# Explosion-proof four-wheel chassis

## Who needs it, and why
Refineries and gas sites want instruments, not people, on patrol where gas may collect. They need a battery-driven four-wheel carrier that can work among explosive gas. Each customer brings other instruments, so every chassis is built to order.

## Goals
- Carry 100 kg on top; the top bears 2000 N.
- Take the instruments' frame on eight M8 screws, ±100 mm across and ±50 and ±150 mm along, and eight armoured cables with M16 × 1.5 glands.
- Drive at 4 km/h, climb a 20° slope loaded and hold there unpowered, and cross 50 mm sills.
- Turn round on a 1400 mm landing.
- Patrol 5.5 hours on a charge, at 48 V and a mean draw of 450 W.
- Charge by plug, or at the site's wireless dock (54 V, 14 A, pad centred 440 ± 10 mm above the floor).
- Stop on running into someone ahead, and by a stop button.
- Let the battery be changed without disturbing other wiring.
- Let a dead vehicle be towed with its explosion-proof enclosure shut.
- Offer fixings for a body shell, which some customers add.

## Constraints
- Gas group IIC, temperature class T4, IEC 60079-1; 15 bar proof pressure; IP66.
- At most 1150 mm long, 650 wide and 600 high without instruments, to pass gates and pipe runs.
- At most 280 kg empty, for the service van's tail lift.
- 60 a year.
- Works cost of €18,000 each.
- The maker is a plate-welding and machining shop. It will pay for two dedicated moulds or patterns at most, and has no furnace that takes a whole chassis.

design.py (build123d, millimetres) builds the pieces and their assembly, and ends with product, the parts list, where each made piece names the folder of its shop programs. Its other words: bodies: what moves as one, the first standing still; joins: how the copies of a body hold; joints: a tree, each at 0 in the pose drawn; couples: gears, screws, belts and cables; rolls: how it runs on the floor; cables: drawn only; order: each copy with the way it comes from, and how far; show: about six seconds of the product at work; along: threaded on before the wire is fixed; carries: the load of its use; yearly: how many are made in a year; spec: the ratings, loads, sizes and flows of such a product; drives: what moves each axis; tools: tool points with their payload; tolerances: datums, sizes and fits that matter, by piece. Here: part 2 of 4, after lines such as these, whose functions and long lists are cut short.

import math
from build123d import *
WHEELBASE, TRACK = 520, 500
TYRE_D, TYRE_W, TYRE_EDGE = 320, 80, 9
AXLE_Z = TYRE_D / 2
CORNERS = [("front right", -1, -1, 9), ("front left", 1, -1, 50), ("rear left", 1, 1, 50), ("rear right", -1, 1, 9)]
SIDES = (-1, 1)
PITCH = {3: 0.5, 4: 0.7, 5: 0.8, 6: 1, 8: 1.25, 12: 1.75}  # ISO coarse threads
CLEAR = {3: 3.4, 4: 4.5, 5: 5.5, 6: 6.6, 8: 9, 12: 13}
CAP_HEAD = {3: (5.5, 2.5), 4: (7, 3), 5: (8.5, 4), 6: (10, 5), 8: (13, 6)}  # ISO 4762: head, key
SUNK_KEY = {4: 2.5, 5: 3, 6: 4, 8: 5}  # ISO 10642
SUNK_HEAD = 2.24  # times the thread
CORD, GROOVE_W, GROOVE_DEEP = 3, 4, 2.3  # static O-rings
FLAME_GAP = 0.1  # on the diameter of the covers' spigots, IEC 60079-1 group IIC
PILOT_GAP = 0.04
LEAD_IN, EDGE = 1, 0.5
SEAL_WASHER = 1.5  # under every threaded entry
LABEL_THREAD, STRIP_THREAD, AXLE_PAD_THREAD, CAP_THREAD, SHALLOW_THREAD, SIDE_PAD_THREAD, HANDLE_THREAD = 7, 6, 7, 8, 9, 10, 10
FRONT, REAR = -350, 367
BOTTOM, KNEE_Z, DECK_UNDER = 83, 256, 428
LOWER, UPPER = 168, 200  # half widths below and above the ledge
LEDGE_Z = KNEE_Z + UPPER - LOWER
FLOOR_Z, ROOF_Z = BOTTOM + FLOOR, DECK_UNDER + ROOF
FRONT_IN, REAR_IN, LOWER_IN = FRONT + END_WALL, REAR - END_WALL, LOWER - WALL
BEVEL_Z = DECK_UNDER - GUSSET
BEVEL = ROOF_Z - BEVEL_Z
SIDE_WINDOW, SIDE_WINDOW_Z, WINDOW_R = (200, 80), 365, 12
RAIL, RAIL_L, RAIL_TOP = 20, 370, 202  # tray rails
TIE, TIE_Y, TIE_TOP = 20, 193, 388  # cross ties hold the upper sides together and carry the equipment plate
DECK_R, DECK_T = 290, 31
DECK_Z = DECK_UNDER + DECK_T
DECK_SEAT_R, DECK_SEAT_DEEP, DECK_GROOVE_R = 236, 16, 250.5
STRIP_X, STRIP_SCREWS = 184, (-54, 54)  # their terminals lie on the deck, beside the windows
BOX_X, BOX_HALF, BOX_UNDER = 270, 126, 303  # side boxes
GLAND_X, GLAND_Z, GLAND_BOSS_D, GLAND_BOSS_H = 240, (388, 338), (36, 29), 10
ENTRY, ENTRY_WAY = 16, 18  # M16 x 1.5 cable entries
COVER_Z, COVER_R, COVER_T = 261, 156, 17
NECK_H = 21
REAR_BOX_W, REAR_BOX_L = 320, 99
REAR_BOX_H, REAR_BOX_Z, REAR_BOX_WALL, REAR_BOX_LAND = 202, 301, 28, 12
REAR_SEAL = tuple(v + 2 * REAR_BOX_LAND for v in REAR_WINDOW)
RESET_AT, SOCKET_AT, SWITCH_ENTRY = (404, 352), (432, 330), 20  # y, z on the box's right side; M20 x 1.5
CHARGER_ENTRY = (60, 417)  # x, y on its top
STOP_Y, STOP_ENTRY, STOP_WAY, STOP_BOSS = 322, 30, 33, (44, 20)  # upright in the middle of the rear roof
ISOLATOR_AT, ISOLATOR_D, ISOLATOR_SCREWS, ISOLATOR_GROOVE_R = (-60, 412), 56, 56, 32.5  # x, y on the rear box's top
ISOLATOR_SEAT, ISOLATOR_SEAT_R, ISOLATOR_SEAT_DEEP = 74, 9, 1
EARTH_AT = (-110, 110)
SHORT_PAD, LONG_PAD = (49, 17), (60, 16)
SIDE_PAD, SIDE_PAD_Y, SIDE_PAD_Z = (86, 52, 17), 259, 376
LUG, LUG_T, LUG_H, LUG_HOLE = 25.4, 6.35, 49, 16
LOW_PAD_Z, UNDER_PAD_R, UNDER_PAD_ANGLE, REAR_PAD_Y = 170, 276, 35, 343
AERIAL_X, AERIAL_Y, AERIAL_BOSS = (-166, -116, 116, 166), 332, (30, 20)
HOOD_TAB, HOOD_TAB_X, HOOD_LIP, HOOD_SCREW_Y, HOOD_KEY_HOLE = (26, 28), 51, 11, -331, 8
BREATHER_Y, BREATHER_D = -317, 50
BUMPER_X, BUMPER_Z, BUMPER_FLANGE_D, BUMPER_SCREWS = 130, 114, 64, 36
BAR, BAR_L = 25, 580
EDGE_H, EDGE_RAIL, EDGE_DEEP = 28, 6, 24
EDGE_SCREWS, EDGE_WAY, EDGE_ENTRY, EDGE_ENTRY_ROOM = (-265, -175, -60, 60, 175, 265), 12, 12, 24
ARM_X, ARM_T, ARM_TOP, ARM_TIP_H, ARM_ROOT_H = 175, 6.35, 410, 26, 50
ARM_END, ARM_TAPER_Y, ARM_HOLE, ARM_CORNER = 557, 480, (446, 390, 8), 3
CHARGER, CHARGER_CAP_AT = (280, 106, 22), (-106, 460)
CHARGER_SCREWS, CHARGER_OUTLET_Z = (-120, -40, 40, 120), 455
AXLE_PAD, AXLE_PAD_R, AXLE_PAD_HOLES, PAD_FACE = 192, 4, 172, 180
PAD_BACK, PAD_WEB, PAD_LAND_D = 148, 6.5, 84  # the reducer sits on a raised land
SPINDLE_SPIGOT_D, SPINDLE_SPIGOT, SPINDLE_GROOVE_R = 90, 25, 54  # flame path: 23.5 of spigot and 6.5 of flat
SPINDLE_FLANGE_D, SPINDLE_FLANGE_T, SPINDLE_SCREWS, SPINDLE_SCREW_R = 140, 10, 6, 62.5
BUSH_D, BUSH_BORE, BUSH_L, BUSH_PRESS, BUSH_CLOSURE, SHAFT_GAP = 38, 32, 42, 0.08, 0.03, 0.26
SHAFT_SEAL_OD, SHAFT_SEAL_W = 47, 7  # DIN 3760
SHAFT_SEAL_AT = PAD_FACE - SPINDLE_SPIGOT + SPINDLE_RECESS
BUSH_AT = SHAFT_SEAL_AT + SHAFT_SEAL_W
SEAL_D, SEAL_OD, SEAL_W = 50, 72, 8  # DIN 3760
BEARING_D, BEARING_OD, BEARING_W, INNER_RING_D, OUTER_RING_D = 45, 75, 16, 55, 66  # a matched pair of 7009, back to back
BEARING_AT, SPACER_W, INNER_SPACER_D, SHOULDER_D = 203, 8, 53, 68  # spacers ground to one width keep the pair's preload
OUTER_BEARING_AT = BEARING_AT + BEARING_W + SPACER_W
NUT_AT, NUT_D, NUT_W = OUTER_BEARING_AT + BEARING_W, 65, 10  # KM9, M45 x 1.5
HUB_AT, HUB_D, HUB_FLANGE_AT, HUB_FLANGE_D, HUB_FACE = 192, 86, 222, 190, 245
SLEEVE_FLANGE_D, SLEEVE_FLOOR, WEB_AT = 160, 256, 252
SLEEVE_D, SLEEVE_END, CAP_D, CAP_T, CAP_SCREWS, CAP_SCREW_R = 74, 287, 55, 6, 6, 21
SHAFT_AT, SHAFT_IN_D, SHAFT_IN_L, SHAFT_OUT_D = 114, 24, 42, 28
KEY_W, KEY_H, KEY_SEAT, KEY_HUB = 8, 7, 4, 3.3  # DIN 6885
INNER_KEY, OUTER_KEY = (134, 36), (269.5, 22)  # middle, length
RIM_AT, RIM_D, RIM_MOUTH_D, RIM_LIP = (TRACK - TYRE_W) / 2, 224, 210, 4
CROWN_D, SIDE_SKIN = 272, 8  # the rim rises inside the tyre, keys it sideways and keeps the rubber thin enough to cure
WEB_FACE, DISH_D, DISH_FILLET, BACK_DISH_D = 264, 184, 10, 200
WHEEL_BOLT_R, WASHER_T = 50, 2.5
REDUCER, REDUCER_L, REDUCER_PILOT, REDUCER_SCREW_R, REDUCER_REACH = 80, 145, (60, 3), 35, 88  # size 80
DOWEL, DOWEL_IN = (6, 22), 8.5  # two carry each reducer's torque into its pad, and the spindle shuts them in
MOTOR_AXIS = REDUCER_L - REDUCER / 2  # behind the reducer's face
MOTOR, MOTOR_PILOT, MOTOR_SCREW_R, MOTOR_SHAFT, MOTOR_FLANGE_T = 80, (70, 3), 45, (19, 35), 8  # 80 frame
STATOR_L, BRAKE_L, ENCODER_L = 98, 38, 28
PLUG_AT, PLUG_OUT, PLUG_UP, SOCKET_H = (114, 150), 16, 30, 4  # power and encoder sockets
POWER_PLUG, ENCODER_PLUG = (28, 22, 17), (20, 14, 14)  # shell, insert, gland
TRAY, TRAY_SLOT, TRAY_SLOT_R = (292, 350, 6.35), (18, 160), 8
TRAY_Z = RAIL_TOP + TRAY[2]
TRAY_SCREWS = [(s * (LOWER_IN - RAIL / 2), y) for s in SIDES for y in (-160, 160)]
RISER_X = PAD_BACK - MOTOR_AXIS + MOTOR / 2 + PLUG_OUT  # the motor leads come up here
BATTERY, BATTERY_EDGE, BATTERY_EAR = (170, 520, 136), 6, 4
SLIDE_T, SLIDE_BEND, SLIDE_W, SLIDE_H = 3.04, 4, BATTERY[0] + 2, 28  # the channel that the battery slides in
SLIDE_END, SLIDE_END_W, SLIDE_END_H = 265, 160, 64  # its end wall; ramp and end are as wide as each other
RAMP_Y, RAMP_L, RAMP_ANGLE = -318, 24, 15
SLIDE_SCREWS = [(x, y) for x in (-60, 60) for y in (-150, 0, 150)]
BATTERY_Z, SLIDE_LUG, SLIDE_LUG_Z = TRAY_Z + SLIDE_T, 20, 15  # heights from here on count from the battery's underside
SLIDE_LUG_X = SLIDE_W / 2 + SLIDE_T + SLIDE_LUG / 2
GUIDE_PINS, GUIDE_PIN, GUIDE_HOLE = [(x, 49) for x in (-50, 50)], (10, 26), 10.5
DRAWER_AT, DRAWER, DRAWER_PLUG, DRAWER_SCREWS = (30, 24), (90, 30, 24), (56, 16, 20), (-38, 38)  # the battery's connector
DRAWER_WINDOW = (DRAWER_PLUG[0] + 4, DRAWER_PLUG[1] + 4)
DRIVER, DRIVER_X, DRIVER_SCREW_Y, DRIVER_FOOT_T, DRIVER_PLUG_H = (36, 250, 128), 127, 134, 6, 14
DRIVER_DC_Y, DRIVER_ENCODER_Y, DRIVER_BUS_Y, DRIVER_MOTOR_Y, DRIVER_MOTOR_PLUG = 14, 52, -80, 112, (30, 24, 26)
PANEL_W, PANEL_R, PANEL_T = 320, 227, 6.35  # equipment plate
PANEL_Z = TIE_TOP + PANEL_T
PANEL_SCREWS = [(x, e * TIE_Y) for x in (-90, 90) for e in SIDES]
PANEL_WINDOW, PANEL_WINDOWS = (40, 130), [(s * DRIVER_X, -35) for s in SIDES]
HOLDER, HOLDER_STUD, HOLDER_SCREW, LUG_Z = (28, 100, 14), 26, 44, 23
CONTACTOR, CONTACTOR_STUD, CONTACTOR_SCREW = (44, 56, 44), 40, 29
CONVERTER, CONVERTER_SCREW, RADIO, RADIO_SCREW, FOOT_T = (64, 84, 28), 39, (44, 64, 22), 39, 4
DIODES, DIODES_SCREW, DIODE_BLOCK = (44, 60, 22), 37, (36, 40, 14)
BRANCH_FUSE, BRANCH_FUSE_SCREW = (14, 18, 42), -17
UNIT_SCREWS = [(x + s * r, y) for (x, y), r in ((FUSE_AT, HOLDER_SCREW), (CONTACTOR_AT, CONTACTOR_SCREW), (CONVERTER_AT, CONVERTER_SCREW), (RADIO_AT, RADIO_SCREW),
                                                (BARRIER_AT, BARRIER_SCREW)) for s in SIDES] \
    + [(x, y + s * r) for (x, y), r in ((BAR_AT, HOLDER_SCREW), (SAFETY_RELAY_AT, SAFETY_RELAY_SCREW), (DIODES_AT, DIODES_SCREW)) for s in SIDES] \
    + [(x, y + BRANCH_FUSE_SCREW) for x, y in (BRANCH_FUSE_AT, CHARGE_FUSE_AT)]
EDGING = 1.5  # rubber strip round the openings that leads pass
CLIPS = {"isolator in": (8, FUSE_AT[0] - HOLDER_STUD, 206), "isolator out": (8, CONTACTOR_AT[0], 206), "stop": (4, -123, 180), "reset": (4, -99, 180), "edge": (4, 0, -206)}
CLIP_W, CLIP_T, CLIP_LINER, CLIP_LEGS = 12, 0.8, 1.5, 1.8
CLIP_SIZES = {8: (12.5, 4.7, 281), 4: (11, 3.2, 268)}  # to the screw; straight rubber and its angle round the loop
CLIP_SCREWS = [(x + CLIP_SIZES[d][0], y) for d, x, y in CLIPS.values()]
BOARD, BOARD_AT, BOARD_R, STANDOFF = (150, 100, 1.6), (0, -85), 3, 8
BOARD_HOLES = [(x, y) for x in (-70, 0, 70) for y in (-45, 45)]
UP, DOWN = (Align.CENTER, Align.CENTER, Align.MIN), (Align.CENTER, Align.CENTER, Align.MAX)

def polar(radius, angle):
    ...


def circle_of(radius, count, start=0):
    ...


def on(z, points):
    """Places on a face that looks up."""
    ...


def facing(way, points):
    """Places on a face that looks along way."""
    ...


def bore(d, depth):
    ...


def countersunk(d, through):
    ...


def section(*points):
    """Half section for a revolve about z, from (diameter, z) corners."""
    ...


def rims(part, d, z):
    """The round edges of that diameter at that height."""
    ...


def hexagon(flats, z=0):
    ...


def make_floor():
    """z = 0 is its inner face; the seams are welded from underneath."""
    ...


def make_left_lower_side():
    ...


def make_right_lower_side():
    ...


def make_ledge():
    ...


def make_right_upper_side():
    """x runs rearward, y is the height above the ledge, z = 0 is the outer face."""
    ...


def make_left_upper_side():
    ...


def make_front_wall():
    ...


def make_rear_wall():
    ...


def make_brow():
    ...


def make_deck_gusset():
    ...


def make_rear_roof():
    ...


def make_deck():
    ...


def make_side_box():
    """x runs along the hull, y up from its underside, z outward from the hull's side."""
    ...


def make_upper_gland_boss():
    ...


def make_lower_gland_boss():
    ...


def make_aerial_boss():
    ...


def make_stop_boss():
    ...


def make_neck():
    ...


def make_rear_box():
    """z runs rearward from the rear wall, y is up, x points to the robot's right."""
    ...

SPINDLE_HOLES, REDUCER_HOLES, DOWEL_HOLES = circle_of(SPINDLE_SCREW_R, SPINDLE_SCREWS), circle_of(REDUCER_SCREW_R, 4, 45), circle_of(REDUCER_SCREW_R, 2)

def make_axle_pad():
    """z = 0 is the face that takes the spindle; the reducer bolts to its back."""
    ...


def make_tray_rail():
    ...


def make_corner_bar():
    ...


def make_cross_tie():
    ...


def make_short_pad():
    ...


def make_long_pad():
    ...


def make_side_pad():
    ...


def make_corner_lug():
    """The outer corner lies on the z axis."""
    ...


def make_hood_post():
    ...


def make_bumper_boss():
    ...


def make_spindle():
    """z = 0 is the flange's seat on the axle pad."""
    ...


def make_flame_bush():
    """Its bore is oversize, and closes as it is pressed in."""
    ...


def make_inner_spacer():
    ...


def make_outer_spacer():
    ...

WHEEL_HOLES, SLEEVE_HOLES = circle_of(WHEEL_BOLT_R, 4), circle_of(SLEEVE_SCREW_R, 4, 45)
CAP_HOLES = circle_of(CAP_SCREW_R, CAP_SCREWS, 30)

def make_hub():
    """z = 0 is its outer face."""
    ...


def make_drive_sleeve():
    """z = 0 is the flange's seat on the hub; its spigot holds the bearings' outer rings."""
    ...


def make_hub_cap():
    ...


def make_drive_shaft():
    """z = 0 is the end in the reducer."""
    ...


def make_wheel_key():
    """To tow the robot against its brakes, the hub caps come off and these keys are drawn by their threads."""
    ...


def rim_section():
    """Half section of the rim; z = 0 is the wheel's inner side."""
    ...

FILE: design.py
def crown():
    with BuildPart() as band:
        with on(SIDE_SKIN, [(0, 0)]):
            Cylinder(CROWN_D / 2, TYRE_W - 2 * SIDE_SKIN, align=UP)
        fillet(band.edges().filter_by(GeomType.CIRCLE), RIM_LIP)
        Hole(RIM_D / 2)
    return band.part


def make_rim():
    outline, band = rim_section(), crown()
    with BuildPart() as rim:
        revolve(outline, Axis.Z)
        add(band)
        chamfer(rims(rim, SLEEVE_D, WEB_AT - RIM_AT), EDGE)
        with on(0, WHEEL_HOLES):
            Hole(CLEAR[12] / 2)
    return rim.part


def make_tyre():
    band = crown()
    with BuildPart() as tyre:
        Cylinder(TYRE_D / 2, TYRE_W, align=UP)
        fillet(tyre.edges().filter_by(GeomType.CIRCLE), TYRE_EDGE)
        Hole(RIM_D / 2)
        add(band, mode=Mode.SUBTRACT)
    return tyre.part


# ================================================================ carriers of the electrics
DRIVER_SCREWS = [(s * DRIVER_X, e * DRIVER_SCREW_Y) for s in SIDES for e in SIDES]
STANDOFFS = [(BOARD_AT[0] + x, BOARD_AT[1] + y) for x, y in BOARD_HOLES]


def make_battery_tray():
    with BuildPart() as tray:
        with BuildSketch():
            RectangleRounded(*TRAY[:2], WINDOW_R / 2)
            with Locations(*[(s * RISER_X, 0) for s in SIDES]):
                RectangleRounded(*TRAY_SLOT, TRAY_SLOT_R, mode=Mode.SUBTRACT)
        extrude(amount=TRAY[2])
        with on(0, TRAY_SCREWS):
            Hole(CLEAR[6] / 2)
        for holes, d in ((DRIVER_SCREWS, 5), (SLIDE_SCREWS, 4)):
            with on(0, holes):
                Hole(d / 2)
    return tray.part


def make_battery_slide():
    """It runs from the neck to the battery's connector, and keeps the battery off the motor leads. z = 0 is its underside."""
    run, drop = polar(RAMP_L, RAMP_ANGLE)
    with BuildPart() as slide:
        with BuildSketch(Plane.XZ.offset(BATTERY[1] / 2)) as channel:
            Rectangle(SLIDE_W + 2 * SLIDE_T, SLIDE_H, align=(Align.CENTER, Align.MIN))
            with Locations((0, SLIDE_T)):
                Rectangle(SLIDE_W, SLIDE_H, align=(Align.CENTER, Align.MIN), mode=Mode.SUBTRACT)
            for z, radius in ((SLIDE_T, SLIDE_BEND), (0, SLIDE_BEND + SLIDE_T)):
                fillet([v for v in channel.vertices() if abs(v.Y - z) < 1e-3], radius)
        extrude(amount=2 * SLIDE_BEND - BATTERY[1])
        with BuildSketch(Plane.YZ) as spine:
            (dy, dz), knee, back = polar(SLIDE_T, 90 + RAMP_ANGLE), RAMP_Y - SLIDE_T * math.tan(math.radians(RAMP_ANGLE / 2)), SLIDE_END + SLIDE_T
            top = SLIDE_T + SLIDE_END_H
            Polygon((RAMP_Y - run, -drop), (RAMP_Y, 0), (back, 0), (back, top), (SLIDE_END, top), (SLIDE_END, SLIDE_T), (knee, SLIDE_T), (RAMP_Y - run + dy, dz - drop), align=None)
            for corners, radius in (([(RAMP_Y, 0), (SLIDE_END, SLIDE_T)], SLIDE_BEND), ([(knee, SLIDE_T), (back, 0)], SLIDE_BEND + SLIDE_T)):
                fillet([v for v in spine.vertices() if any(math.dist((v.X, v.Y), c) < 1e-3 for c in corners)], radius)
        extrude(amount=SLIDE_END_W / 2, both=True)
        with BuildSketch(Plane((0, SLIDE_END, SLIDE_T), x_dir=(1, 0, 0), z_dir=(0, -1, 0))):
            with Locations(DRAWER_AT):
                RectangleRounded(*DRAWER_WINDOW, SLIDE_BEND)
                with Locations(*[(x, 0) for x in DRAWER_SCREWS]):
                    Circle(CLEAR[4] / 2)
            with Locations(*GUIDE_PINS):
                Circle(GUIDE_HOLE / 2)
        extrude(amount=-SLIDE_T, mode=Mode.SUBTRACT)
        with on(SLIDE_T, SLIDE_SCREWS):
            countersunk(4, SLIDE_T)
    return slide.part


def make_slide_lug():
    """The battery's ear stops on it, and is screwed to it through the neck."""
    with BuildPart() as lug:
        Box(SLIDE_LUG, SLIDE_LUG, SLIDE_LUG, align=DOWN)
        Hole(6 / 2)
    return lug.part


def make_equipment_plate():
    with BuildPart() as plate:
        with BuildSketch():
            Circle(PANEL_R)
            Rectangle(PANEL_W, 2 * DECK_R, mode=Mode.INTERSECT)
            with Locations(*PANEL_WINDOWS):
                RectangleRounded(*PANEL_WINDOW, WINDOW_R, mode=Mode.SUBTRACT)
        extrude(amount=PANEL_T)
        for holes, d in ((PANEL_SCREWS, CLEAR[5]), (CLIP_SCREWS, 5), (UNIT_SCREWS, 4), (STANDOFFS, 3)):
            with on(0, holes):
                Hole(d / 2)
    return plate.part


def make_control_board():
    with BuildPart() as board:
        with BuildSketch():
            RectangleRounded(*BOARD[:2], BOARD_R)
            with Locations(*BOARD_HOLES):
                Circle(3.2 / 2, mode=Mode.SUBTRACT)
        extrude(amount=BOARD[2])
    return board.part


DRAG_STRAP = (20, EARTH_AT[1] + 10, 3)


def make_drag_strap():
    """Hangs from the earth screw, on which its origin lies."""
    with BuildPart() as strap:
        with BuildSketch():
            with Locations((0, DRAG_STRAP[0] / 2)):
                RectangleRounded(*DRAG_STRAP[:2], 4, align=(Align.CENTER, Align.MAX))
            Circle(CLEAR[6] / 2, mode=Mode.SUBTRACT)
        extrude(amount=DRAG_STRAP[2])
    return strap.part


# ================================================================ bought: standard parts
def make_cap_screw(d, length):
    head, key = CAP_HEAD[d]
    with BuildPart() as screw:
        Cylinder(head / 2, d, align=UP)
        Cylinder(d / 2, length, align=DOWN)
        chamfer(rims(screw, head, d) + rims(screw, d, -length), d / 12)
        extrude(hexagon(key, d), amount=-0.55 * d, mode=Mode.SUBTRACT)
    return screw.part


def make_sunk_screw(d, length):
    with BuildPart() as screw:
        revolve(section((0, 0), (SUNK_HEAD * d, 0), (d, -(SUNK_HEAD - 1) * d / 2), (d, -length), (0, -length)), Axis.Z)
        chamfer(rims(screw, d, -length), d / 10)
        extrude(hexagon(SUNK_KEY[d]), amount=-0.44 * d, mode=Mode.SUBTRACT)
    return screw.part


def make_button_screw(d, length):
    with BuildPart() as screw:
        Cylinder(0.95 * d, 0.55 * d, align=UP)
        fillet(rims(screw, 1.9 * d, 0.55 * d), 0.45 * d)
        Cylinder(d / 2, length, align=DOWN)
        extrude(hexagon(2 * d / 3, 0.55 * d), amount=-0.35 * d, mode=Mode.SUBTRACT)
    return screw.part


WHEEL_BOLT = (17, 19, 40)  # across flats, head, shank


def make_wheel_bolt():
    flats, head, length = WHEEL_BOLT
    with BuildPart() as bolt:
        Cylinder(0.58 * flats, head, align=UP)
        chamfer(rims(bolt, 1.16 * flats, head), 1.5)
        extrude(hexagon(flats), amount=head, mode=Mode.INTERSECT)
        Cylinder(12 / 2, length, align=DOWN)
        chamfer(rims(bolt, 12, -length), LEAD_IN)
    return bolt.part


def make_washer(hole, d, thickness):
    with BuildPart() as washer:
        Cylinder(d / 2, thickness, align=UP)
        Hole(hole / 2)
    return washer.part


STANDOFF_FLATS, STANDOFF_STUD, STANDOFF_UNDERCUT = 5.5, 6, 1.5 * PITCH[3]


def make_standoff():
    with BuildPart() as standoff:
        Cylinder(0.59 * STANDOFF_FLATS, STANDOFF, align=UP)
        chamfer(standoff.edges().filter_by(GeomType.CIRCLE), 0.08 * STANDOFF_FLATS)
        with BuildSketch():
            RegularPolygon(STANDOFF_FLATS / 2, 6, major_radius=False, rotation=30)
        extrude(amount=STANDOFF, mode=Mode.INTERSECT)
        with on(STANDOFF, [(0, 0)]):
            bore(3, STANDOFF_STUD)
        Cylinder(3 / 2 - 0.65 * PITCH[3], STANDOFF_UNDERCUT, align=DOWN)
        with on(-STANDOFF_UNDERCUT, [(0, 0)]):
            Cylinder(3 / 2, STANDOFF_STUD - STANDOFF_UNDERCUT, align=DOWN)
        chamfer(standoff.edges().group_by(Axis.Z)[0], 0.6 * PITCH[3])
    return standoff.part


def make_o_ring(radius):
    with BuildPart() as seal:
        Torus(radius, CORD / 2)
    return seal.part


def make_rear_seal():
    """An O-ring as it lies in the rear box's groove."""
    with BuildPart() as seal:
        with BuildSketch(Plane.XY.offset(-CORD / 2)):
            RectangleRounded(*(v + CORD for v in REAR_SEAL), WINDOW_R + REAR_BOX_LAND + CORD / 2)
            RectangleRounded(*(v - CORD for v in REAR_SEAL), WINDOW_R + REAR_BOX_LAND - CORD / 2, mode=Mode.SUBTRACT)
        extrude(amount=CORD)
        fillet(seal.edges().group_by(Axis.Z)[0] + seal.edges().group_by(Axis.Z)[-1], 0.45 * CORD)
    return seal.part


def make_reducer_key():
    with BuildPart() as key:
        with BuildSketch():
            SlotOverall(INNER_KEY[1], KEY_W)
        extrude(amount=KEY_H)
        chamfer(key.faces().sort_by(Axis.Z)[0].edges() + key.faces().sort_by(Axis.Z)[-1].edges(), 0.3)
    return key.part


def make_dowel():
    d, length = DOWEL
    with BuildPart() as dowel:
        Cylinder(d / 2, length, align=UP)
        chamfer(dowel.edges().filter_by(GeomType.CIRCLE), EDGE)
        with on(length, [(0, 0)]):
            bore(4, 6)
    return dowel.part


def make_clip_band(d):
    """The lower leg lies on z = 0, and the lead runs along y."""
    screw, r, bend = CLIP_SIZES[d][0], d / 2 + CLIP_LINER + CLIP_T / 2, 1.5 + CLIP_T / 2
    middle, leg, end = r + CLIP_T / 2, CLIP_LEGS - CLIP_T / 2, screw + CLIP_W / 2
    fall = math.degrees(math.asin((middle - leg - bend) / (r + bend)))
    knee = polar(r + bend, fall)[0]
    with BuildPart() as band:
        with BuildLine(Plane.XZ) as path:
            Line((end, CLIP_T / 2), (0, CLIP_T / 2))
            CenterArc((0, middle), r, -90, -270 - fall)
            CenterArc((knee, leg + bend), bend, 180 - fall, 90 + fall)
            Line((knee, leg), (end, leg))
        with BuildSketch(Plane(origin=(end, 0, CLIP_T / 2), x_dir=(0, 1, 0), z_dir=(-1, 0, 0))):
            Rectangle(CLIP_W, CLIP_T)
        sweep(path=path.line)
        with on(CLIP_LEGS, [(screw, 0)]):
            bore(5.3, CLIP_LEGS)
        fillet(band.edges().filter_by(Axis.Z).group_by(Axis.X)[-1], 0.4 * CLIP_W)
    return band.part


def make_clip_liner(d):
    _, run, angle = CLIP_SIZES[d]
    with BuildPart() as liner:
        with BuildSketch(Plane.YZ) as channel:  # it grips the band's edges
            with Locations((0, CLIP_LINER / 2)):
                Rectangle(CLIP_W + 2.4, 2 * CLIP_T + CLIP_LINER)
            with Locations((0, CLIP_T / 2)):
                Rectangle(CLIP_W + 0.1, CLIP_T + 0.1, mode=Mode.SUBTRACT)
            with Locations((0, -0.5)):
                Rectangle(CLIP_W - 4, 1.2, mode=Mode.SUBTRACT)
        extrude(amount=run)
        revolve(channel.sketch, Axis((0, 0, d / 2 + CLIP_LINER + CLIP_T), (0, 1, 0)), angle)
        split(bisect_by=Plane.XY)  # the screw presses its lips flat
    return liner.part


def make_edging(size, radius):
    """A strip as it lies round an opening in the tray or the equipment plate."""
    with BuildPart() as strip:
        with BuildSketch():
            RectangleRounded(*size, radius)
            offset(amount=-EDGING, mode=Mode.SUBTRACT)
        extrude(amount=6)
    return strip.part


def make_inner_ring():
    return make_washer(BEARING_D, INNER_RING_D, BEARING_W)


def make_outer_ring():
    """With the balls and shields, which stand back from the ring's faces."""
    with BuildPart() as outer:
        Cylinder(BEARING_OD / 2, BEARING_W, align=UP)
        chamfer(outer.edges().filter_by(GeomType.CIRCLE), EDGE)
        Hole(INNER_RING_D / 2 + 0.05)
        with Locations((0, 0, EDGE), (0, 0, BEARING_W)):
            bore(OUTER_RING_D, EDGE)
    return outer.part


def make_lip_seal(d, od, w):
    """Its closed back lies on z = 0."""
    with BuildPart() as seal:
        revolve(section((od - 1.5, 0), (od, 0.8), (od, w - 0.8), (od - 1.5, w), (od - 6, w), (od - 6, 2.2), (d + 4.5, 2.2), (d + 4.5, 4.5), (d + 6, 5), (d + 6, w - 0.5),
                        (d + 3.5, w - 0.5), (d, 5.8), (d + 3, 2.2), (d, 0.8), (d, 0.3), (d + 3.5, 0)), Axis.Z)
    return seal.part


def make_bearing_nut():
    with BuildPart() as nut:
        Cylinder(NUT_D / 2, NUT_W, align=UP)
        chamfer(rims(nut, NUT_D, 0), (NUT_D - INNER_RING_D) / 2, 2.5)
        Hole(BEARING_D / 2)
        with PolarLocations(NUT_D / 2, 4):
            Box(5, 6, NUT_W, align=UP, mode=Mode.SUBTRACT)
    return nut.part


# ================================================================ bought: gearmotor
MOTOR_HOLES = circle_of(MOTOR_SCREW_R, 4, 45)
INPUT = Plane((REDUCER_REACH, 0, -MOTOR_AXIS), x_dir=(0, 0, 1), z_dir=(-1, 0, 0))  # the motor's flange; z points into the reducer
OUTPUT_HUB, GEAR_RING_D, INPUT_HUB = (42, 42), 64, (36, 44)  # diameter, length
BEARING_RIB = (10, 12)  # where the reducer's own bearings locate its hubs: extra diameter, width
RUN = 0.05  # play drawn in the units' own bearings


def make_reducer_housing():
    """z = 0 is the mounting face; the motor lies toward +x."""
    with BuildPart() as housing:
        Cylinder(REDUCER / 2, REDUCER_L - REDUCER, align=DOWN)
        Cylinder(REDUCER_PILOT[0] / 2 - PILOT_GAP / 2, REDUCER_PILOT[1], align=UP)
        chamfer(rims(housing, REDUCER_PILOT[0] - PILOT_GAP, REDUCER_PILOT[1]), EDGE)
        with BuildSketch(Plane.XY.offset(-REDUCER_L)):  # bevel stage
            RectangleRounded(REDUCER, REDUCER, 8)
        extrude(amount=REDUCER)
        with BuildSketch(INPUT):  # motor adapter
            RectangleRounded(MOTOR, MOTOR, 6)
        extrude(amount=24)
        with Locations(INPUT):
            Cylinder(34, REDUCER_REACH - REDUCER / 2, align=UP)
            Cylinder(MOTOR_PILOT[0] / 2, MOTOR_PILOT[1] + 1, align=UP, mode=Mode.SUBTRACT)
            Cylinder(INPUT_HUB[0] / 2 + RUN, REDUCER_REACH - 20, align=UP, mode=Mode.SUBTRACT)
            with on(26 - RUN, [(0, 0)]):
                Cylinder((INPUT_HUB[0] + BEARING_RIB[0]) / 2 + RUN, BEARING_RIB[1] + 2 * RUN, align=UP, mode=Mode.SUBTRACT)
            with on(0, MOTOR_HOLES):
                Cylinder(5 / 2, 16, align=UP, mode=Mode.SUBTRACT)
        with on(REDUCER_PILOT[1], [(0, 0)]):
            bore(OUTPUT_HUB[0] + 2 * RUN, OUTPUT_HUB[1])
        with on(RUN - 16, [(0, 0)]):
            bore(OUTPUT_HUB[0] + BEARING_RIB[0] + 2 * RUN, BEARING_RIB[1] + 2 * RUN)
        with on(REDUCER_PILOT[1] - OUTPUT_HUB[1], [(0, 0)]):
            bore(GEAR_RING_D, REDUCER_L - OUTPUT_HUB[1] - 6)
        with on(0, REDUCER_HOLES):
            bore(6, 14)
        with on(0, DOWEL_HOLES):
            bore(DOWEL[0], DOWEL_IN)
    return housing.part


def make_reducer_output():
    """Hollow output hub with the planet stages behind it."""
    back = REDUCER_PILOT[1] - OUTPUT_HUB[1]
    with BuildPart() as output:
        with on(-16, [(0, 0)]):
            Cylinder((OUTPUT_HUB[0] + BEARING_RIB[0]) / 2, BEARING_RIB[1], align=DOWN)
        with on(REDUCER_PILOT[1], [(0, 0)]):
            Cylinder(OUTPUT_HUB[0] / 2, OUTPUT_HUB[1] + 1, align=DOWN)
            bore(SHAFT_IN_D, OUTPUT_HUB[1] - 3)
            Box(SHAFT_IN_D / 2 + KEY_HUB, KEY_W, OUTPUT_HUB[1] - 3, align=(Align.MIN, Align.CENTER, Align.MAX), mode=Mode.SUBTRACT)
        for z, width in ((back - RUN, 14), (back - 21, 10)):
            with on(z, [(0, 0)]):
                Cylinder(GEAR_RING_D / 2 - 2, 5, align=DOWN)  # carrier
            with on(z - 5, circle_of(19.5, 3)):
                Cylinder(12, width, align=DOWN)  # planets
        with on(back - 1, [(0, 0)]):
            Cylinder(7, MOTOR_AXIS + back - 14, align=DOWN)  # suns
        with on(20 - MOTOR_AXIS, [(0, 0)]):
            Cone(13, 20, 7, align=DOWN)  # bevel wheel
    return output.part


def make_reducer_input():
    """Keyed hub and bevel pinion; z = 0 is the motor's flange."""
    with BuildPart() as hub:
        with on(26, [(0, 0)]):
            Cylinder((INPUT_HUB[0] + BEARING_RIB[0]) / 2, BEARING_RIB[1], align=UP)
        with on(MOTOR_PILOT[1] + 2, [(0, 0)]):
            Cylinder(INPUT_HUB[0] / 2, INPUT_HUB[1], align=UP)
            Cylinder(8, REDUCER_REACH - 20, align=UP)
        with on(REDUCER_REACH - 19, [(0, 0)]):
            Cone(17.5, 12.5, 5, align=UP)
        Cylinder(MOTOR_SHAFT[0] / 2, MOTOR_SHAFT[1] + 2, align=UP, mode=Mode.SUBTRACT)
        Box(MOTOR_SHAFT[0] / 2 + 2.8, 6, MOTOR_SHAFT[1] + 2, align=(Align.MIN, Align.CENTER, Align.MIN), mode=Mode.SUBTRACT)
    return hub.part


def motor_outline(z):
    """The square case, its corners relieved for the flange screws."""
    with BuildSketch(Plane.XY.offset(z)) as outline:
        Rectangle(MOTOR, MOTOR)
        Rectangle(MOTOR - 1, MOTOR - 1, rotation=45, mode=Mode.INTERSECT)
    return outline.sketch


ROTOR_D, ROTOR_SHAFT_D = 42, 15


def make_servo_stator():
    """z = 0 is the flange's face."""
    with BuildPart() as stator:
        with BuildSketch():
            RectangleRounded(MOTOR, MOTOR, 6)
            with Locations(*MOTOR_HOLES):
                Circle(CLEAR[5] / 2, mode=Mode.SUBTRACT)
        extrude(amount=-MOTOR_FLANGE_T)
        extrude(motor_outline(0), amount=-STATOR_L)
        Cylinder(MOTOR_PILOT[0] / 2 - PILOT_GAP / 2, MOTOR_PILOT[1], align=UP)
        with on(MOTOR_PILOT[1], [(0, 0)]):
            bore(MOTOR_SHAFT[0] + 2 * RUN, 30)
        with on(-18, [(0, 0)]):
            bore(ROTOR_D + 1, STATOR_L - 30)
        Hole(ROTOR_SHAFT_D / 2 + RUN)
    return stator.part


def make_servo_rotor():
    with BuildPart() as rotor:
        Cylinder(MOTOR_SHAFT[0] / 2, MOTOR_SHAFT[1], align=UP)
        Cylinder(MOTOR_SHAFT[0] / 2, 20, align=DOWN)
        Cylinder(ROTOR_SHAFT_D / 2, STATOR_L + BRAKE_L + 12, align=DOWN)
        with on(-18 - RUN, [(0, 0)]):
            Cylinder(ROTOR_D / 2, STATOR_L - 30 - 2 * RUN, align=DOWN)  # magnets
        with on(-STATOR_L - 4, [(0, 0)]):
            Cylinder(27, 4, align=DOWN)  # brake disc
        with on(-STATOR_L - BRAKE_L - 8, [(0, 0)]):
            Cylinder(20, 1.5, align=DOWN)  # code disc
        with on(MOTOR_SHAFT[1] - 3, [(0, 0)]):
            Box(MOTOR_SHAFT[0] / 2 + 2.5, 6, 25, align=(Align.MIN, Align.CENTER, Align.MAX))  # key
    return rotor.part


def motor_stage(top, length, room_d, room_l, socket_at, plug):
    """A length of the motor's case with a room in it, and a socket on its outer side."""
    with BuildPart() as stage:
        extrude(motor_outline(top), amount=-length)
        with on(top, [(0, 0)]):
            bore(room_d, room_l)
            bore(ROTOR_SHAFT_D + 1, length if room_l < length / 2 else room_l)
        with facing((1, 0, 0), [(MOTOR / 2, 0, -socket_at)]):
            Cylinder(plug[0] / 2, SOCKET_H, align=UP)
            with on(SOCKET_H, [(0, 0)]):
                bore(plug[1], SOCKET_H + 2)
    return stage.part


def make_servo_brake():
    return motor_stage(-STATOR_L, BRAKE_L, 56, 8.3, PLUG_AT[0], POWER_PLUG)


def make_servo_encoder():
    return motor_stage(-STATOR_L - BRAKE_L, ENCODER_L, 52, 22, PLUG_AT[1], ENCODER_PLUG)


def make_angled_plug(shell, insert, gland):
    """z = 0 on the socket's rim, the lead leaves along +y."""
    with BuildPart() as plug:
        Cylinder(insert / 2, SOCKET_H + 1, align=DOWN)
        Cylinder(shell / 2, PLUG_OUT - SOCKET_H + gland / 2 + 1, align=UP)
        with facing((0, 1, 0), [(0, 0, PLUG_OUT - SOCKET_H)]):
            Cylinder(gland / 2, PLUG_UP, align=UP)
    return plug.part


# ================================================================ bought: entries and switches
ENTRY_L = 12  # over six threads engage under the washer


def make_seal_washer(d):
    return make_washer(d + 0.2, d + 6, SEAL_WASHER)


def make_armour_gland():
    with BuildPart() as gland:
        Cylinder(ENTRY / 2, ENTRY_L, align=DOWN)
        extrude(hexagon(ENTRY + 4), amount=4.5)
        Cylinder(5.5, 22.5, align=UP)
        with on(20.5, [(0, 0)]):
            Cylinder(8.5, 34, align=UP)
        for z, height in ((25.5, 7), (36.5, 9)):
            extrude(hexagon(18, z), amount=height)
        chamfer(rims(gland, 17, 54.5) + rims(gland, 17, 20.5), LEAD_IN)
        with on(54.5, [(0, 0)]):
            bore(10, 14)  # down to its sealing pin
    return gland.part


def make_cable_gland(d, cable):
    with BuildPart() as gland:
        Cylinder(d / 2, ENTRY_L, align=DOWN)
        Cylinder(d / 2 + 0.5, 19, align=UP)
        fillet(rims(gland, d + 1, 19), 2.5)
        for z, height in ((0, 4.5), (6, 7)):
            extrude(hexagon(d + 4, z), amount=height)
        Hole(cable / 2 + 0.1)
    return gland.part


BUSHING_L, BUSHING_HEAD, EDGE_PLUG, EDGE_SOCKET = 16, 5, (10, 22), (7, 7)


def make_line_bushing():
    with BuildPart() as bushing:
        Cylinder(EDGE_ENTRY / 2, BUSHING_L, align=DOWN)
        chamfer(rims(bushing, EDGE_ENTRY, -BUSHING_L), LEAD_IN)
        extrude(hexagon(16), amount=BUSHING_HEAD)
        Cylinder(EDGE_SOCKET[0] / 2, BUSHING_HEAD + EDGE_SOCKET[1], align=UP)
    return bushing.part


def make_edge_plug():
    with BuildPart() as plug:
        Cylinder(EDGE_PLUG[0] / 2, EDGE_PLUG[1], align=UP)
        chamfer(rims(plug, *EDGE_PLUG), LEAD_IN)
        with facing((0, 0, -1), [(0, 0, 0)]):
            bore(*EDGE_SOCKET)
    return plug.part


AERIAL_TAIL = 34


def make_aerial_coupler():
    with BuildPart() as coupler:
        Cylinder(ENTRY / 2, 15, align=DOWN)
        Cylinder(4, AERIAL_TAIL, align=DOWN)
        extrude(hexagon(24), amount=4)
        Cylinder(4.5, 10, align=UP)
        chamfer(rims(coupler, 9, 10), LEAD_IN)
    return coupler.part


def make_breather():
    with BuildPart() as breather:
        Cylinder(ENTRY / 2, 16, align=DOWN)
        Cylinder(BREATHER_D / 2, 10, align=UP)
        Cylinder(20, 28, align=UP)
        fillet(rims(breather, 40, 28), 3)
        extrude(hexagon(24, 28), amount=8)
        with facing((0, 0, -1), [(0, 0, -16)]):
            bore(9, 32)
    return breather.part


SWITCH_TAIL = 42


def make_reset_button():
    with BuildPart() as button:
        Cylinder(SWITCH_ENTRY / 2, REAR_BOX_WALL - 2, align=DOWN)
        Cylinder(8, SWITCH_TAIL, align=DOWN)
        extrude(hexagon(24), amount=10)
        Cylinder(10, 36, align=UP)
        Cylinder(7.5, 50, align=UP)
        with on(46, [(0, 0)]):
            Cylinder(10, 14, align=UP)
        chamfer(rims(button, 20, 60), LEAD_IN)
        with on(60, [(0, 0)]):
            bore(12, 5)  # the button lies sunk in its guard
    return button.part


def make_charge_socket():
    with BuildPart() as socket:
        Cylinder(SWITCH_ENTRY / 2, REAR_BOX_WALL - 2, align=DOWN)
        Cylinder(8, SWITCH_TAIL - 8, align=DOWN)
        Cylinder(14, 12, align=UP)
        chamfer(rims(socket, 28, 12), LEAD_IN)
        with on(12, [(0, 0)]):
            bore(17, 14)
        with on(-2, [(-4, 0), (4, 0)]):
            Cylinder(1.5, 9, align=UP)
        with on(-2, [(0, 5)]):
            Cylinder(0.75, 6, align=UP)  # the pilot breaks first, and stops the charger
    return socket.part


STOP_TAIL, STOP_TRAVEL, STOP_COLLAR = 62, 5, 14


def make_stop_body():
    with BuildPart() as body:
        Cylinder(STOP_ENTRY / 2, 25, align=DOWN)
        Box(18, 18, STOP_TAIL, align=DOWN)  # contact block
        extrude(hexagon(36), amount=6)
        Cylinder(15, STOP_COLLAR, align=UP)
        with on(STOP_COLLAR, [(0, 0)]):
            bore(16 + 2 * RUN, 24)
    return body.part


def make_stop_head():
    top = STOP_COLLAR + STOP_TRAVEL
    with BuildPart() as head:
        with on(top, [(0, 0)]):
            Cylinder(20, 15, align=UP)
            Cylinder(8, 22, align=DOWN)
        fillet(rims(head, 40, top + 15), 8)
    return head.part


ISOLATOR_L, ISOLATOR_POLES, ISOLATOR_FLANGE = 66, 16, (70, 8)
ISOLATOR_CAM = (30, 8, 12)  # diameter, width, depth under the flange


def make_isolator_body():
    with BuildPart() as body:
        with BuildSketch():
            RectangleRounded(ISOLATOR_FLANGE[0], ISOLATOR_FLANGE[0], 7)
            with GridLocations(ISOLATOR_SCREWS, ISOLATOR_SCREWS, 2, 2):
                Circle(CLEAR[5] / 2, mode=Mode.SUBTRACT)
        extrude(amount=ISOLATOR_FLANGE[1])
        Cylinder(ISOLATOR_D / 2 - FLAME_GAP / 2, ISOLATOR_L, align=DOWN)
        with on(-ISOLATOR_L, [(s * ISOLATOR_POLES, 0) for s in SIDES]):
            Cylinder(6, 10, align=DOWN)
        with on(ISOLATOR_FLANGE[1], [(0, 0)]):
            bore(10 + 2 * RUN, 30)
        with on(-ISOLATOR_CAM[2] + RUN, [(0, 0)]):
            bore(ISOLATOR_CAM[0] + 2 * RUN, ISOLATOR_CAM[1] + 2 * RUN)
    return body.part


def make_isolator_handle():
    with BuildPart() as handle:
        with on(ISOLATOR_FLANGE[1] + RUN, [(0, 0)]):
            Cylinder(5, 29, align=DOWN)
            Cylinder(22, 6, align=UP)
        with on(-ISOLATOR_CAM[2], [(0, 0)]):
            Cylinder(ISOLATOR_CAM[0] / 2, ISOLATOR_CAM[1], align=DOWN)
        with BuildSketch(Plane.XY.offset(ISOLATOR_FLANGE[1] + 6)):
            SlotOverall(54, 12, rotation=90)
        extrude(amount=20)
        fillet(handle.faces().sort_by(Axis.Z)[-1].edges(), 3)
    return handle.part


def make_safety_edge():
    """Rail and rubber profile; z = 0 is the rail's back."""
    with BuildPart() as edge:
        Box(BAR_L, EDGE_H, EDGE_RAIL, align=UP)
        with BuildSketch(Plane.YZ) as profile:
            Rectangle(EDGE_H - 2, EDGE_DEEP, align=(Align.CENTER, Align.MIN))
            fillet(profile.vertices().group_by(Axis.Y)[-1], EDGE_H / 2 - 2)
        extrude(amount=BAR_L / 2, both=True)
        with facing((0, 0, -1), [(x, 0, 0) for x in EDGE_SCREWS]):
            bore(4, EDGE_RAIL + 1)
    return edge.part

def make_charging_receiver():
    """z = 0 is its rear face, y = 0 its lower edge."""
    under = ARM_TOP - ARM_TIP_H
    with BuildPart() as receiver:
        Box(*CHARGER, align=(Align.CENTER, Align.MIN, Align.MIN))
        with on(CHARGER[2], [(CHARGER_CAP_AT[0], CHARGER_CAP_AT[1] - under)]):  # cap of the potting port
            Cylinder(16, 8, align=UP)
            Cylinder(14, 26, align=UP)
            Box(26, 4, 30, align=UP)
        with on(CHARGER[2], [(CHARGER_ENTRY[0], CHARGER_OUTLET_Z - under)]):
            Cylinder(9, 16, align=UP)
        with facing((0, 0, -1), [(x, ARM_TIP_H / 2, 0) for x in CHARGER_SCREWS]):
            bore(6, 15)
    return receiver.part


# ================================================================ bought: electrics
def make_battery():
    """It plugs itself in as it slides home."""
    front, rear = -BATTERY[1] / 2, BATTERY[1] / 2
    with BuildPart() as battery:
        Box(*BATTERY, align=UP)
        fillet(battery.edges().filter_by(Axis.Y), BATTERY_EDGE)
        chamfer(battery.faces().sort_by(Axis.Y)[-1].edges(), BATTERY_EDGE / 2)
        with BuildSketch(Plane.XZ.offset(-front)):  # ears
            with Locations((0, SLIDE_LUG_Z)):
                SlotCenterToCenter(2 * SLIDE_LUG_X, SLIDE_LUG - 2)
                with GridLocations(2 * SLIDE_LUG_X, 0, 2, 1):
                    Circle(CLEAR[6] / 2, mode=Mode.SUBTRACT)
        extrude(amount=BATTERY_EAR)
        with BuildSketch(Plane.XY.offset(BATTERY[2] / 2)):  # handle
            with Locations((0, front)):
                RectangleRounded(120, 80, 14)
                RectangleRounded(100, 60, 4, mode=Mode.SUBTRACT)
        extrude(amount=10)
        with BuildSketch(Plane.XZ.offset(-rear)):
            with Locations(DRAWER_AT):
                RectangleRounded(*DRAWER_PLUG[:2], 3)
        extrude(amount=-DRAWER_PLUG[2])
        with facing((0, 1, 0), [(x, rear, z) for x, z in GUIDE_PINS]):
            Cylinder(GUIDE_PIN[0] / 2, GUIDE_PIN[1] - 5, align=UP)
            with on(GUIDE_PIN[1] - 5, [(0, 0)]):
                Cone(GUIDE_PIN[0] / 2, 2, 5, align=UP)
    return battery.part


def make_battery_socket():
    """z = 0 is the face that lies on the slide's end wall."""
    with BuildPart() as socket:
        Box(*DRAWER, align=UP)
        with BuildSketch():
            RectangleRounded(DRAWER_PLUG[0] + 0.6, DRAWER_PLUG[1] + 0.6, 3)
        extrude(amount=DRAWER[2] - 10, mode=Mode.SUBTRACT)
        with facing((0, 0, -1), [(x, 0, 0) for x in DRAWER_SCREWS]):
            bore(4, SHALLOW_THREAD)
    return socket.part


def make_servo_driver():
    with BuildPart() as driver:
        Box(*DRIVER, align=UP)
        with Locations(*[(s * DRIVER[0] / 2, 0, z) for s in SIDES for z in range(16, DRIVER[2] - 20, 12)]):
            Box(8, DRIVER[1] - 20, 6, mode=Mode.SUBTRACT)  # cooling ribs
        Box(DRIVER[0], 2 * DRIVER_SCREW_Y + 14, DRIVER_FOOT_T, align=UP)
        with on(DRIVER_FOOT_T, [(0, s * DRIVER_SCREW_Y) for s in SIDES]):
            bore(CLEAR[5], DRIVER_FOOT_T)
        with on(DRIVER[2], [(0, s * DRIVER_DC_Y) for s in SIDES]):
            Cylinder(7, DRIVER_PLUG_H, align=UP)
        with on(DRIVER[2], [(0, s * DRIVER_MOTOR_Y) for s in SIDES]):
            Box(*DRIVER_MOTOR_PLUG, align=UP)  # the motor leads enter from the side
        with on(DRIVER[2], [(0, y) for y in (-DRIVER_ENCODER_Y, DRIVER_ENCODER_Y, DRIVER_BUS_Y)]):
            Box(12, 22, DRIVER_PLUG_H, align=UP)
    return driver.part


STUD_R = 6  # a stud with its lug and nut


def stud_block(studs, link):
    """Insulating base with studs, and the fuse link or bar between them."""
    with BuildPart() as block:
        Box(*HOLDER, align=UP)
        with on(HOLDER[2], [(0, s * HOLDER_SCREW) for s in SIDES]):
            bore(CLEAR[4], HOLDER[2])
            bore(8, HOLDER[2] - FOOT_T)
        with on(HOLDER[2], [(0, 0)]):
            Box(*link, align=UP)
        with on(HOLDER[2], [(0, y) for y in studs]):
            Cylinder(STUD_R, 14, align=UP)
            Cylinder(3, 18, align=UP)
    return block.part


def make_main_fuse():
    return stud_block((-HOLDER_STUD, HOLDER_STUD), (20, 34, 10))


def make_negative_bar():
    return stud_block((-HOLDER_STUD, 0, HOLDER_STUD), (18, 2 * HOLDER_STUD + 16, 4))


def footed_case(size, screws):
    """A unit's case on a foot with two holes."""
    with BuildPart() as case:
        with BuildSketch():
            RectangleRounded(*size[:2], 4)
        extrude(amount=size[2])
        with BuildSketch():
            SlotCenterPoint((0, 0), screws[0], 12)
            with Locations(*screws):
                Circle(CLEAR[4] / 2, mode=Mode.SUBTRACT)
        extrude(amount=FOOT_T)
    return case.part


def make_branch_fuse():
    with BuildPart() as holder:
        with BuildSketch():
            RectangleRounded(*BRANCH_FUSE[:2], 2)
        extrude(amount=BRANCH_FUSE[2])
        with BuildSketch():
            with Locations((0, BRANCH_FUSE_SCREW / 2)):
                SlotCenterToCenter(-BRANCH_FUSE_SCREW, 12, rotation=90)
            with Locations((0, BRANCH_FUSE_SCREW)):
                Circle(CLEAR[4] / 2, mode=Mode.SUBTRACT)
        extrude(amount=FOOT_T)
    return holder.part


def make_contactor():
    case = footed_case(CONTACTOR, [(s * CONTACTOR_SCREW, 0) for s in SIDES])
    with BuildPart() as contactor:
        add(case)
        with on(HOLDER[2], [(0, 0)]):
            Box(16, 2 * CONTACTOR_STUD + 16, 3, align=UP)
        with on(HOLDER[2], [(0, s * CONTACTOR_STUD) for s in SIDES]):
            Cylinder(STUD_R, 24, align=UP)
        with on(6, [(-15, -CONTACTOR[1] / 2)]):
            Box(8, 14, 8, align=UP)  # plug of the coil and the mirror contact
    return contactor.part


def make_converter():
    case = footed_case(CONVERTER, [(s * CONVERTER_SCREW, 0) for s in SIDES])
    with BuildPart() as converter:
        add(case)
        with Locations((0, 0, CONVERTER[2])), GridLocations(8, 0, 7, 1):
            Box(4, CONVERTER[1], 8, align=DOWN, mode=Mode.SUBTRACT)  # fins
        with on(8, [(0, s * CONVERTER[1] / 2) for s in SIDES]):
            Box(40, 12, 10, align=UP)  # terminals
    return converter.part


def make_radio_receiver():
    case = footed_case(RADIO, [(0, s * RADIO_SCREW) for s in SIDES])
    with BuildPart() as radio:
        add(case)
        with facing((0, 1, 0), [(x, RADIO[1] / 2, 13) for x in (-13, 13)]):
            Cylinder(4, 8, align=UP)
        with facing((0, -1, 0), [(13, -RADIO[1] / 2, 13)]):
            Cylinder(4, 8, align=UP)
    return radio.part


def make_relay_module(size, screw):
    """The terminals lie in the shoulders at both its ends."""
    case = footed_case(size, [(0, s * screw) for s in SIDES])
    with BuildPart() as module:
        add(case)
        with on(size[2], [(0, s * size[1] / 2) for s in SIDES]):
            Box(size[0], 36, size[2] / 2, align=DOWN, mode=Mode.SUBTRACT)
    return module.part


def make_charge_diodes():
    case = footed_case(DIODES, [(0, s * DIODES_SCREW) for s in SIDES])
    with BuildPart() as diodes:
        add(case)
        with on(DIODES[2], [(0, (DIODES[1] - DIODE_BLOCK[1]) / 2)]):
            Box(*DIODE_BLOCK, align=UP)  # terminals
    return diodes.part


STRIP = (20, 2 * STRIP_SCREWS[1] + 12, 16)


def make_terminal_strip():
    with BuildPart() as strip:
        Box(*STRIP[:2], FOOT_T, align=UP)
        with GridLocations(0, 8, 1, 12):
            Box(STRIP[0], 7, STRIP[2], align=UP)
        with on(STRIP[2], [(x, y) for x in (-6, 6) for y in range(-44, 45, 8)]):
            bore(4, 4)
        with on(FOOT_T, [(0, y) for y in STRIP_SCREWS]):
            bore(CLEAR[4], FOOT_T)
    return strip.part


# ================================================================ places
X, Y, Z = Vector(1, 0, 0), Vector(0, 1, 0), Vector(0, 0, 1)


def frame(origin, z_dir, x_dir):
    return Plane(origin=origin, x_dir=x_dir, z_dir=z_dir).location


def ahead(x, y, z):
    """On a face that looks forward; the piece's y is up."""
    return frame((x, y, z), -Y, X)


def astern(x, y, z):
    return frame((x, y, z), Y, -X)


def abeam(side, x, y, z):
    """On a face that looks to that side, x from the centre plane; the piece's y is up."""
    return frame((side * x, y, z), X * side, Y * side)


def station(corner, x):
    _, side, end, _ = corner
    return abeam(side, x, end * WHEELBASE / 2, AXLE_Z)


def fixed(x):
    return [station(c, x) for c in CORNERS]


def turning(x):
    return [station(c, x) * Rot(0, 0, c[3]) for c in CORNERS]


def pattern(places, points, z=0):
    return [place * Pos(x, y, z) for place in places for x, y in points]


def level(z, points):
    return [Pos(x, y, z) for x, y in points]


def copies(piece, places):
    return [place * piece for place in places]


REDUCERS = [frame((side * PAD_BACK, end * WHEELBASE / 2, AXLE_Z), X * side, Y * -end) for _, side, end, _ in CORNERS]
MOTORS = [place * INPUT.location for place in REDUCERS]
MOTOR_Y = WHEELBASE / 2 - REDUCER_REACH
POWER_PLUGS, ENCODER_PLUGS = ([abeam(side, RISER_X - PLUG_OUT + SOCKET_H, end * (MOTOR_Y - at), AXLE_Z) for _, side, end, _ in CORNERS] for at in PLUG_AT)
GLAND_FACES = [[frame((s * GLAND_X, e * BOX_HALF, z), Y * e, X) for s in SIDES for e in SIDES] for z in GLAND_Z]
BEVEL_PADS = [frame((s * (UPPER - BEVEL / 2), FRONT + SHORT_PAD[1] / 2, BEVEL_Z + BEVEL / 2), (s, 0, 1), (-s, 0, 1)) for s in SIDES]
LOW_PADS = [frame((s * (LOWER - SHORT_PAD[1] / 2), FRONT, LOW_PAD_Z), -Y, Z) for s in SIDES]
REAR_PADS = [frame((s * (UPPER - SHORT_PAD[1] / 2), REAR, ROOF_Z - SHORT_PAD[0] / 2), Y, Z) for s in SIDES]
BOX_PADS = [abeam(s, BOX_X, 0, BOX_UNDER + LONG_PAD[1] / 2) for s in SIDES]
ROOF_PADS = [abeam(s, UPPER, REAR_PAD_Y, ROOF_Z - LONG_PAD[1] / 2) for s in SIDES]
UNDER_PADS = [Rot(0, 0, a) * frame((UNDER_PAD_R, 0, DECK_UNDER), -Z, Y) for a in (180 + UNDER_PAD_ANGLE, -UNDER_PAD_ANGLE)]
LUGS = [Pos(side * (UPPER + LUG_T), (REAR if end > 0 else FRONT) + end * LUG_T, LEDGE_Z + LUG_H / 2) * Rot(0, 0, 90 * k) for k, (_, side, end, _) in enumerate(CORNERS)]
BUMPER_SEATS = [ahead(s * BUMPER_X, FRONT, BUMPER_Z) for s in SIDES]
COVER_PLACE, REAR_COVER_PLACE = ahead(0, FRONT - NECK_H, COVER_Z), astern(0, REAR + REAR_BOX_L, REAR_BOX_Z)
REAR_BOX_TOP, ON_WASHER = REAR_BOX_Z + REAR_BOX_H / 2, Pos(0, 0, SEAL_WASHER)
GLAND_SEATS = [place * Pos(0, 0, GLAND_BOSS_H) for place in GLAND_FACES[0] + GLAND_FACES[1]]
AERIAL_SEATS = level(ROOF_Z + AERIAL_BOSS[1], [(x, AERIAL_Y) for x in AERIAL_X])
CHARGER_SEAT, BREATHER_SEAT, STOP_SEAT = Pos(*CHARGER_ENTRY, REAR_BOX_TOP), Pos(0, BREATHER_Y, ROOF_Z), Pos(0, STOP_Y, ROOF_Z + STOP_BOSS[1])
RESET_SEAT, SOCKET_SEAT, EDGE_SEAT = abeam(-1, REAR_BOX_W / 2, *RESET_AT), abeam(-1, REAR_BOX_W / 2, *SOCKET_AT), ahead(BUMPER_X, FRONT, BUMPER_Z)
STOP_PLACE, ISOLATOR_PLACE = STOP_SEAT * ON_WASHER, Pos(*ISOLATOR_AT, REAR_BOX_TOP - ISOLATOR_SEAT_DEEP)
SLIDE_LUGS = [ahead(s * SLIDE_LUG_X, -BATTERY[1] / 2, BATTERY_Z + SLIDE_LUG_Z) for s in SIDES]
DRAWER_PLACE = astern(DRAWER_AT[0], SLIDE_END + SLIDE_T, BATTERY_Z + DRAWER_AT[1])
BEAM_PLACE = astern(0, ARM_END, ARM_TOP - ARM_TIP_H / 2)
MID_Y, STRIP_Z, CROSSWISE = (FRONT_IN + REAR_IN) / 2, DECK_Z - DECK_SEAT_DEEP, Rot(0, 0, -90)
CLIP_PLACES = {size: [Pos(x, y, PANEL_Z) for d, x, y in CLIPS.values() if d == size] for size in CLIP_SIZES}
SEATED = CORD / 2 - GROOVE_DEEP  # an O-ring's middle, from the face

if __name__ == "__main__":
    assembly = Compound(children=[
        Pos(0, MID_Y, FLOOR_Z) * Rot(180, 0, 0) * make_floor(),  # Floor-1
        frame((-LOWER, 0, BOTTOM), X, Y) * make_right_lower_side(),  # Right lower side-1
        frame((LOWER, 0, BOTTOM), -X, -Y) * make_left_lower_side(),  # Left lower side-1
        *copies(make_axle_pad(), fixed(PAD_FACE)),  # Axle pad
        *copies(make_tray_rail(), [Pos(s * (LOWER_IN - RAIL / 2), 0, RAIL_TOP) for s in SIDES]),  # Tray rail
        *copies(make_corner_bar(), [Pos(s * (LOWER_IN - RAIL / 2), 0, FLOOR_Z) for s in SIDES]),  # Corner bar
        *copies(make_ledge(), [astern(-LOWER_IN, MID_Y, KNEE_Z), ahead(LOWER_IN, MID_Y, KNEE_Z)]),  # Ledge
        frame((-UPPER, 0, LEDGE_Z), X, Y) * make_right_upper_side(),  # Right upper side-1
        frame((UPPER, 0, LEDGE_Z), -X, -Y) * make_left_upper_side(),  # Left upper side-1
        *copies(make_cross_tie(), level(TIE_TOP, [(0, e * TIE_Y) for e in SIDES])),  # Cross tie
        ahead(0, FRONT_IN, 0) * make_front_wall(),  # Front wall-1
        ahead(0, REAR, 0) * make_rear_wall(),  # Rear wall-1
        Pos(0, 0, BEVEL_Z) * make_brow(),  # Brow-1
        *copies(make_deck_gusset(), [Pos(0, 0, DECK_UNDER) * Rot(0, 180, 0), Pos(0, 0, BEVEL_Z)]),  # Deck gusset
        Pos(0, 0, DECK_UNDER) * make_rear_roof(),  # Rear roof-1
        *copies(make_side_box(), [abeam(s, UPPER, 0, BOX_UNDER) for s in SIDES]),  # Side box
        Pos(0, 0, DECK_UNDER) * make_deck(),  # Deck-1
        ahead(0, FRONT, COVER_Z) * make_neck(),  # Neck-1
        astern(0, REAR, REAR_BOX_Z) * make_rear_box(),  # Rear box-1
        *copies(make_upper_gland_boss(), GLAND_FACES[0]),  # Upper gland boss
        *copies(make_lower_gland_boss(), GLAND_FACES[1]),  # Lower gland boss
        *copies(make_aerial_boss(), [Pos(x, AERIAL_Y, ROOF_Z) for x in AERIAL_X]),  # Aerial boss
        Pos(0, STOP_Y, ROOF_Z) * make_stop_boss(),  # Stop boss-1
        *copies(make_side_pad(), [abeam(side, UPPER, end * SIDE_PAD_Y, SIDE_PAD_Z) for _, side, end, _ in CORNERS]),  # Side pad
        *copies(make_corner_lug(), LUGS),  # Corner lug
        *copies(make_short_pad(), BEVEL_PADS + LOW_PADS + REAR_PADS),  # Short pad
        *copies(make_long_pad(), BOX_PADS + ROOF_PADS + UNDER_PADS),  # Long pad
        *copies(make_hood_post(), [Pos(s * HOOD_TAB_X, HOOD_SCREW_Y, ROOF_Z) for s in SIDES]),  # Hood post
        *copies(make_bumper_boss(), BUMPER_SEATS),  # Bumper boss

        *copies(make_reducer_housing(), REDUCERS),  # Reducer housing
        *copies(make_reducer_output(), turning(PAD_BACK)),  # Reducer output
        *copies(make_reducer_input(), MOTORS),  # Reducer input
        *copies(make_servo_stator(), MOTORS),  # Servo stator
        *copies(make_servo_rotor(), MOTORS),  # Servo rotor
        *copies(make_servo_brake(), MOTORS),  # Servo brake
        *copies(make_servo_encoder(), MOTORS),  # Servo encoder
        *copies(make_cap_screw(5, 20), [p * Rot(180, 0, 0) for p in pattern(MOTORS, MOTOR_HOLES, -MOTOR_FLANGE_T)]),  # Motor screw
        *copies(make_angled_plug(*POWER_PLUG), POWER_PLUGS),  # Motor plug
        *copies(make_angled_plug(*ENCODER_PLUG), ENCODER_PLUGS),  # Encoder plug
        *copies(make_dowel(), pattern(fixed(PAD_BACK - DOWEL_IN), DOWEL_HOLES)),  # Reducer dowel
        *copies(make_cap_screw(6, 18), pattern(fixed(PAD_BACK + PAD_WEB), REDUCER_HOLES)),  # Reducer screw
        *copies(make_o_ring(SPINDLE_GROOVE_R), fixed(PAD_FACE + SEATED)),  # Spindle O-ring
        *copies(make_spindle(), fixed(PAD_FACE)),  # Spindle
        *copies(make_flame_bush(), fixed(BUSH_AT)),  # Flame bush
        *copies(make_lip_seal(BUSH_BORE - SHAFT_GAP, SHAFT_SEAL_OD, SHAFT_SEAL_W), fixed(SHAFT_SEAL_AT)),  # Shaft seal
        *copies(make_cap_screw(8, 25), pattern(fixed(PAD_FACE + SPINDLE_FLANGE_T), SPINDLE_HOLES)),  # Spindle screw
        *copies(make_hub(), turning(HUB_FACE)),  # Hub
        *copies(make_lip_seal(SEAL_D, SEAL_OD, SEAL_W), turning(HUB_AT + EDGE)),  # Lip seal
        *copies(make_inner_ring(), fixed(BEARING_AT) + fixed(OUTER_BEARING_AT)),  # Angular bearing inner ring
        *copies(make_outer_ring(), turning(BEARING_AT) + turning(OUTER_BEARING_AT)),  # Angular bearing outer ring
        *copies(make_inner_spacer(), fixed(BEARING_AT + BEARING_W)),  # Inner spacer
        *copies(make_outer_spacer(), turning(BEARING_AT + BEARING_W)),  # Outer spacer
        *copies(make_bearing_nut(), fixed(NUT_AT)),  # Bearing nut
        *copies(make_drive_shaft(), turning(SHAFT_AT)),  # Drive shaft
        *copies(make_reducer_key(), [p * frame((SHAFT_IN_D / 2 - KEY_SEAT, 0, 0), X, Z) for p in turning(INNER_KEY[0])]),  # Reducer key
        *copies(make_wheel_key(), [p * frame((SHAFT_OUT_D / 2 - KEY_SEAT, 0, 0), X, Z) for p in turning(OUTER_KEY[0])]),  # Wheel key
        *copies(make_drive_sleeve(), turning(HUB_FACE)),  # Drive sleeve
        *copies(make_sunk_screw(6, 20), pattern(turning(WEB_AT), SLEEVE_HOLES)),  # Sleeve screw
        *copies(make_hub_cap(), turning(SLEEVE_END - CAP_T)),  # Hub cap
        *copies(make_sunk_screw(4, 12), pattern(turning(SLEEVE_END), CAP_HOLES)),  # Cap screw
        *copies(make_sunk_screw(8, 20), turning(SLEEVE_END)),  # Shaft screw
        *copies(make_rim(), turning(RIM_AT)),  # Rim
        *copies(make_tyre(), turning(RIM_AT)),  # Tyre
        *copies(make_washer(13, 24, WASHER_T), pattern(turning(WEB_FACE), WHEEL_HOLES)),  # Wheel washer
        *copies(make_wheel_bolt(), pattern(turning(WEB_FACE + WASHER_T), WHEEL_HOLES)),  # Wheel bolt

        Pos(0, 0, RAIL_TOP) * make_battery_tray(),  # Battery tray-1
        *copies(make_edging(TRAY_SLOT, TRAY_SLOT_R), level(RAIL_TOP, [(s * RISER_X, 0) for s in SIDES])),  # Tray edging
        *copies(make_cap_screw(6, 16), level(TRAY_Z, TRAY_SCREWS)),  # Tray screw
        Pos(0, 0, TRAY_Z) * make_battery_slide(),  # Battery slide-1
        *copies(make_slide_lug(), SLIDE_LUGS),  # Slide lug
        *copies(make_sunk_screw(4, 10), level(BATTERY_Z, SLIDE_SCREWS)),  # Slide screw
        DRAWER_PLACE * make_battery_socket(),  # Battery socket-1
        *copies(make_cap_screw(4, 10), [p * Rot(180, 0, 0) for p in pattern([DRAWER_PLACE], [(x, 0) for x in DRAWER_SCREWS], -SLIDE_T)]),  # Socket screw
        Pos(0, 0, BATTERY_Z) * make_battery(),  # Battery-1
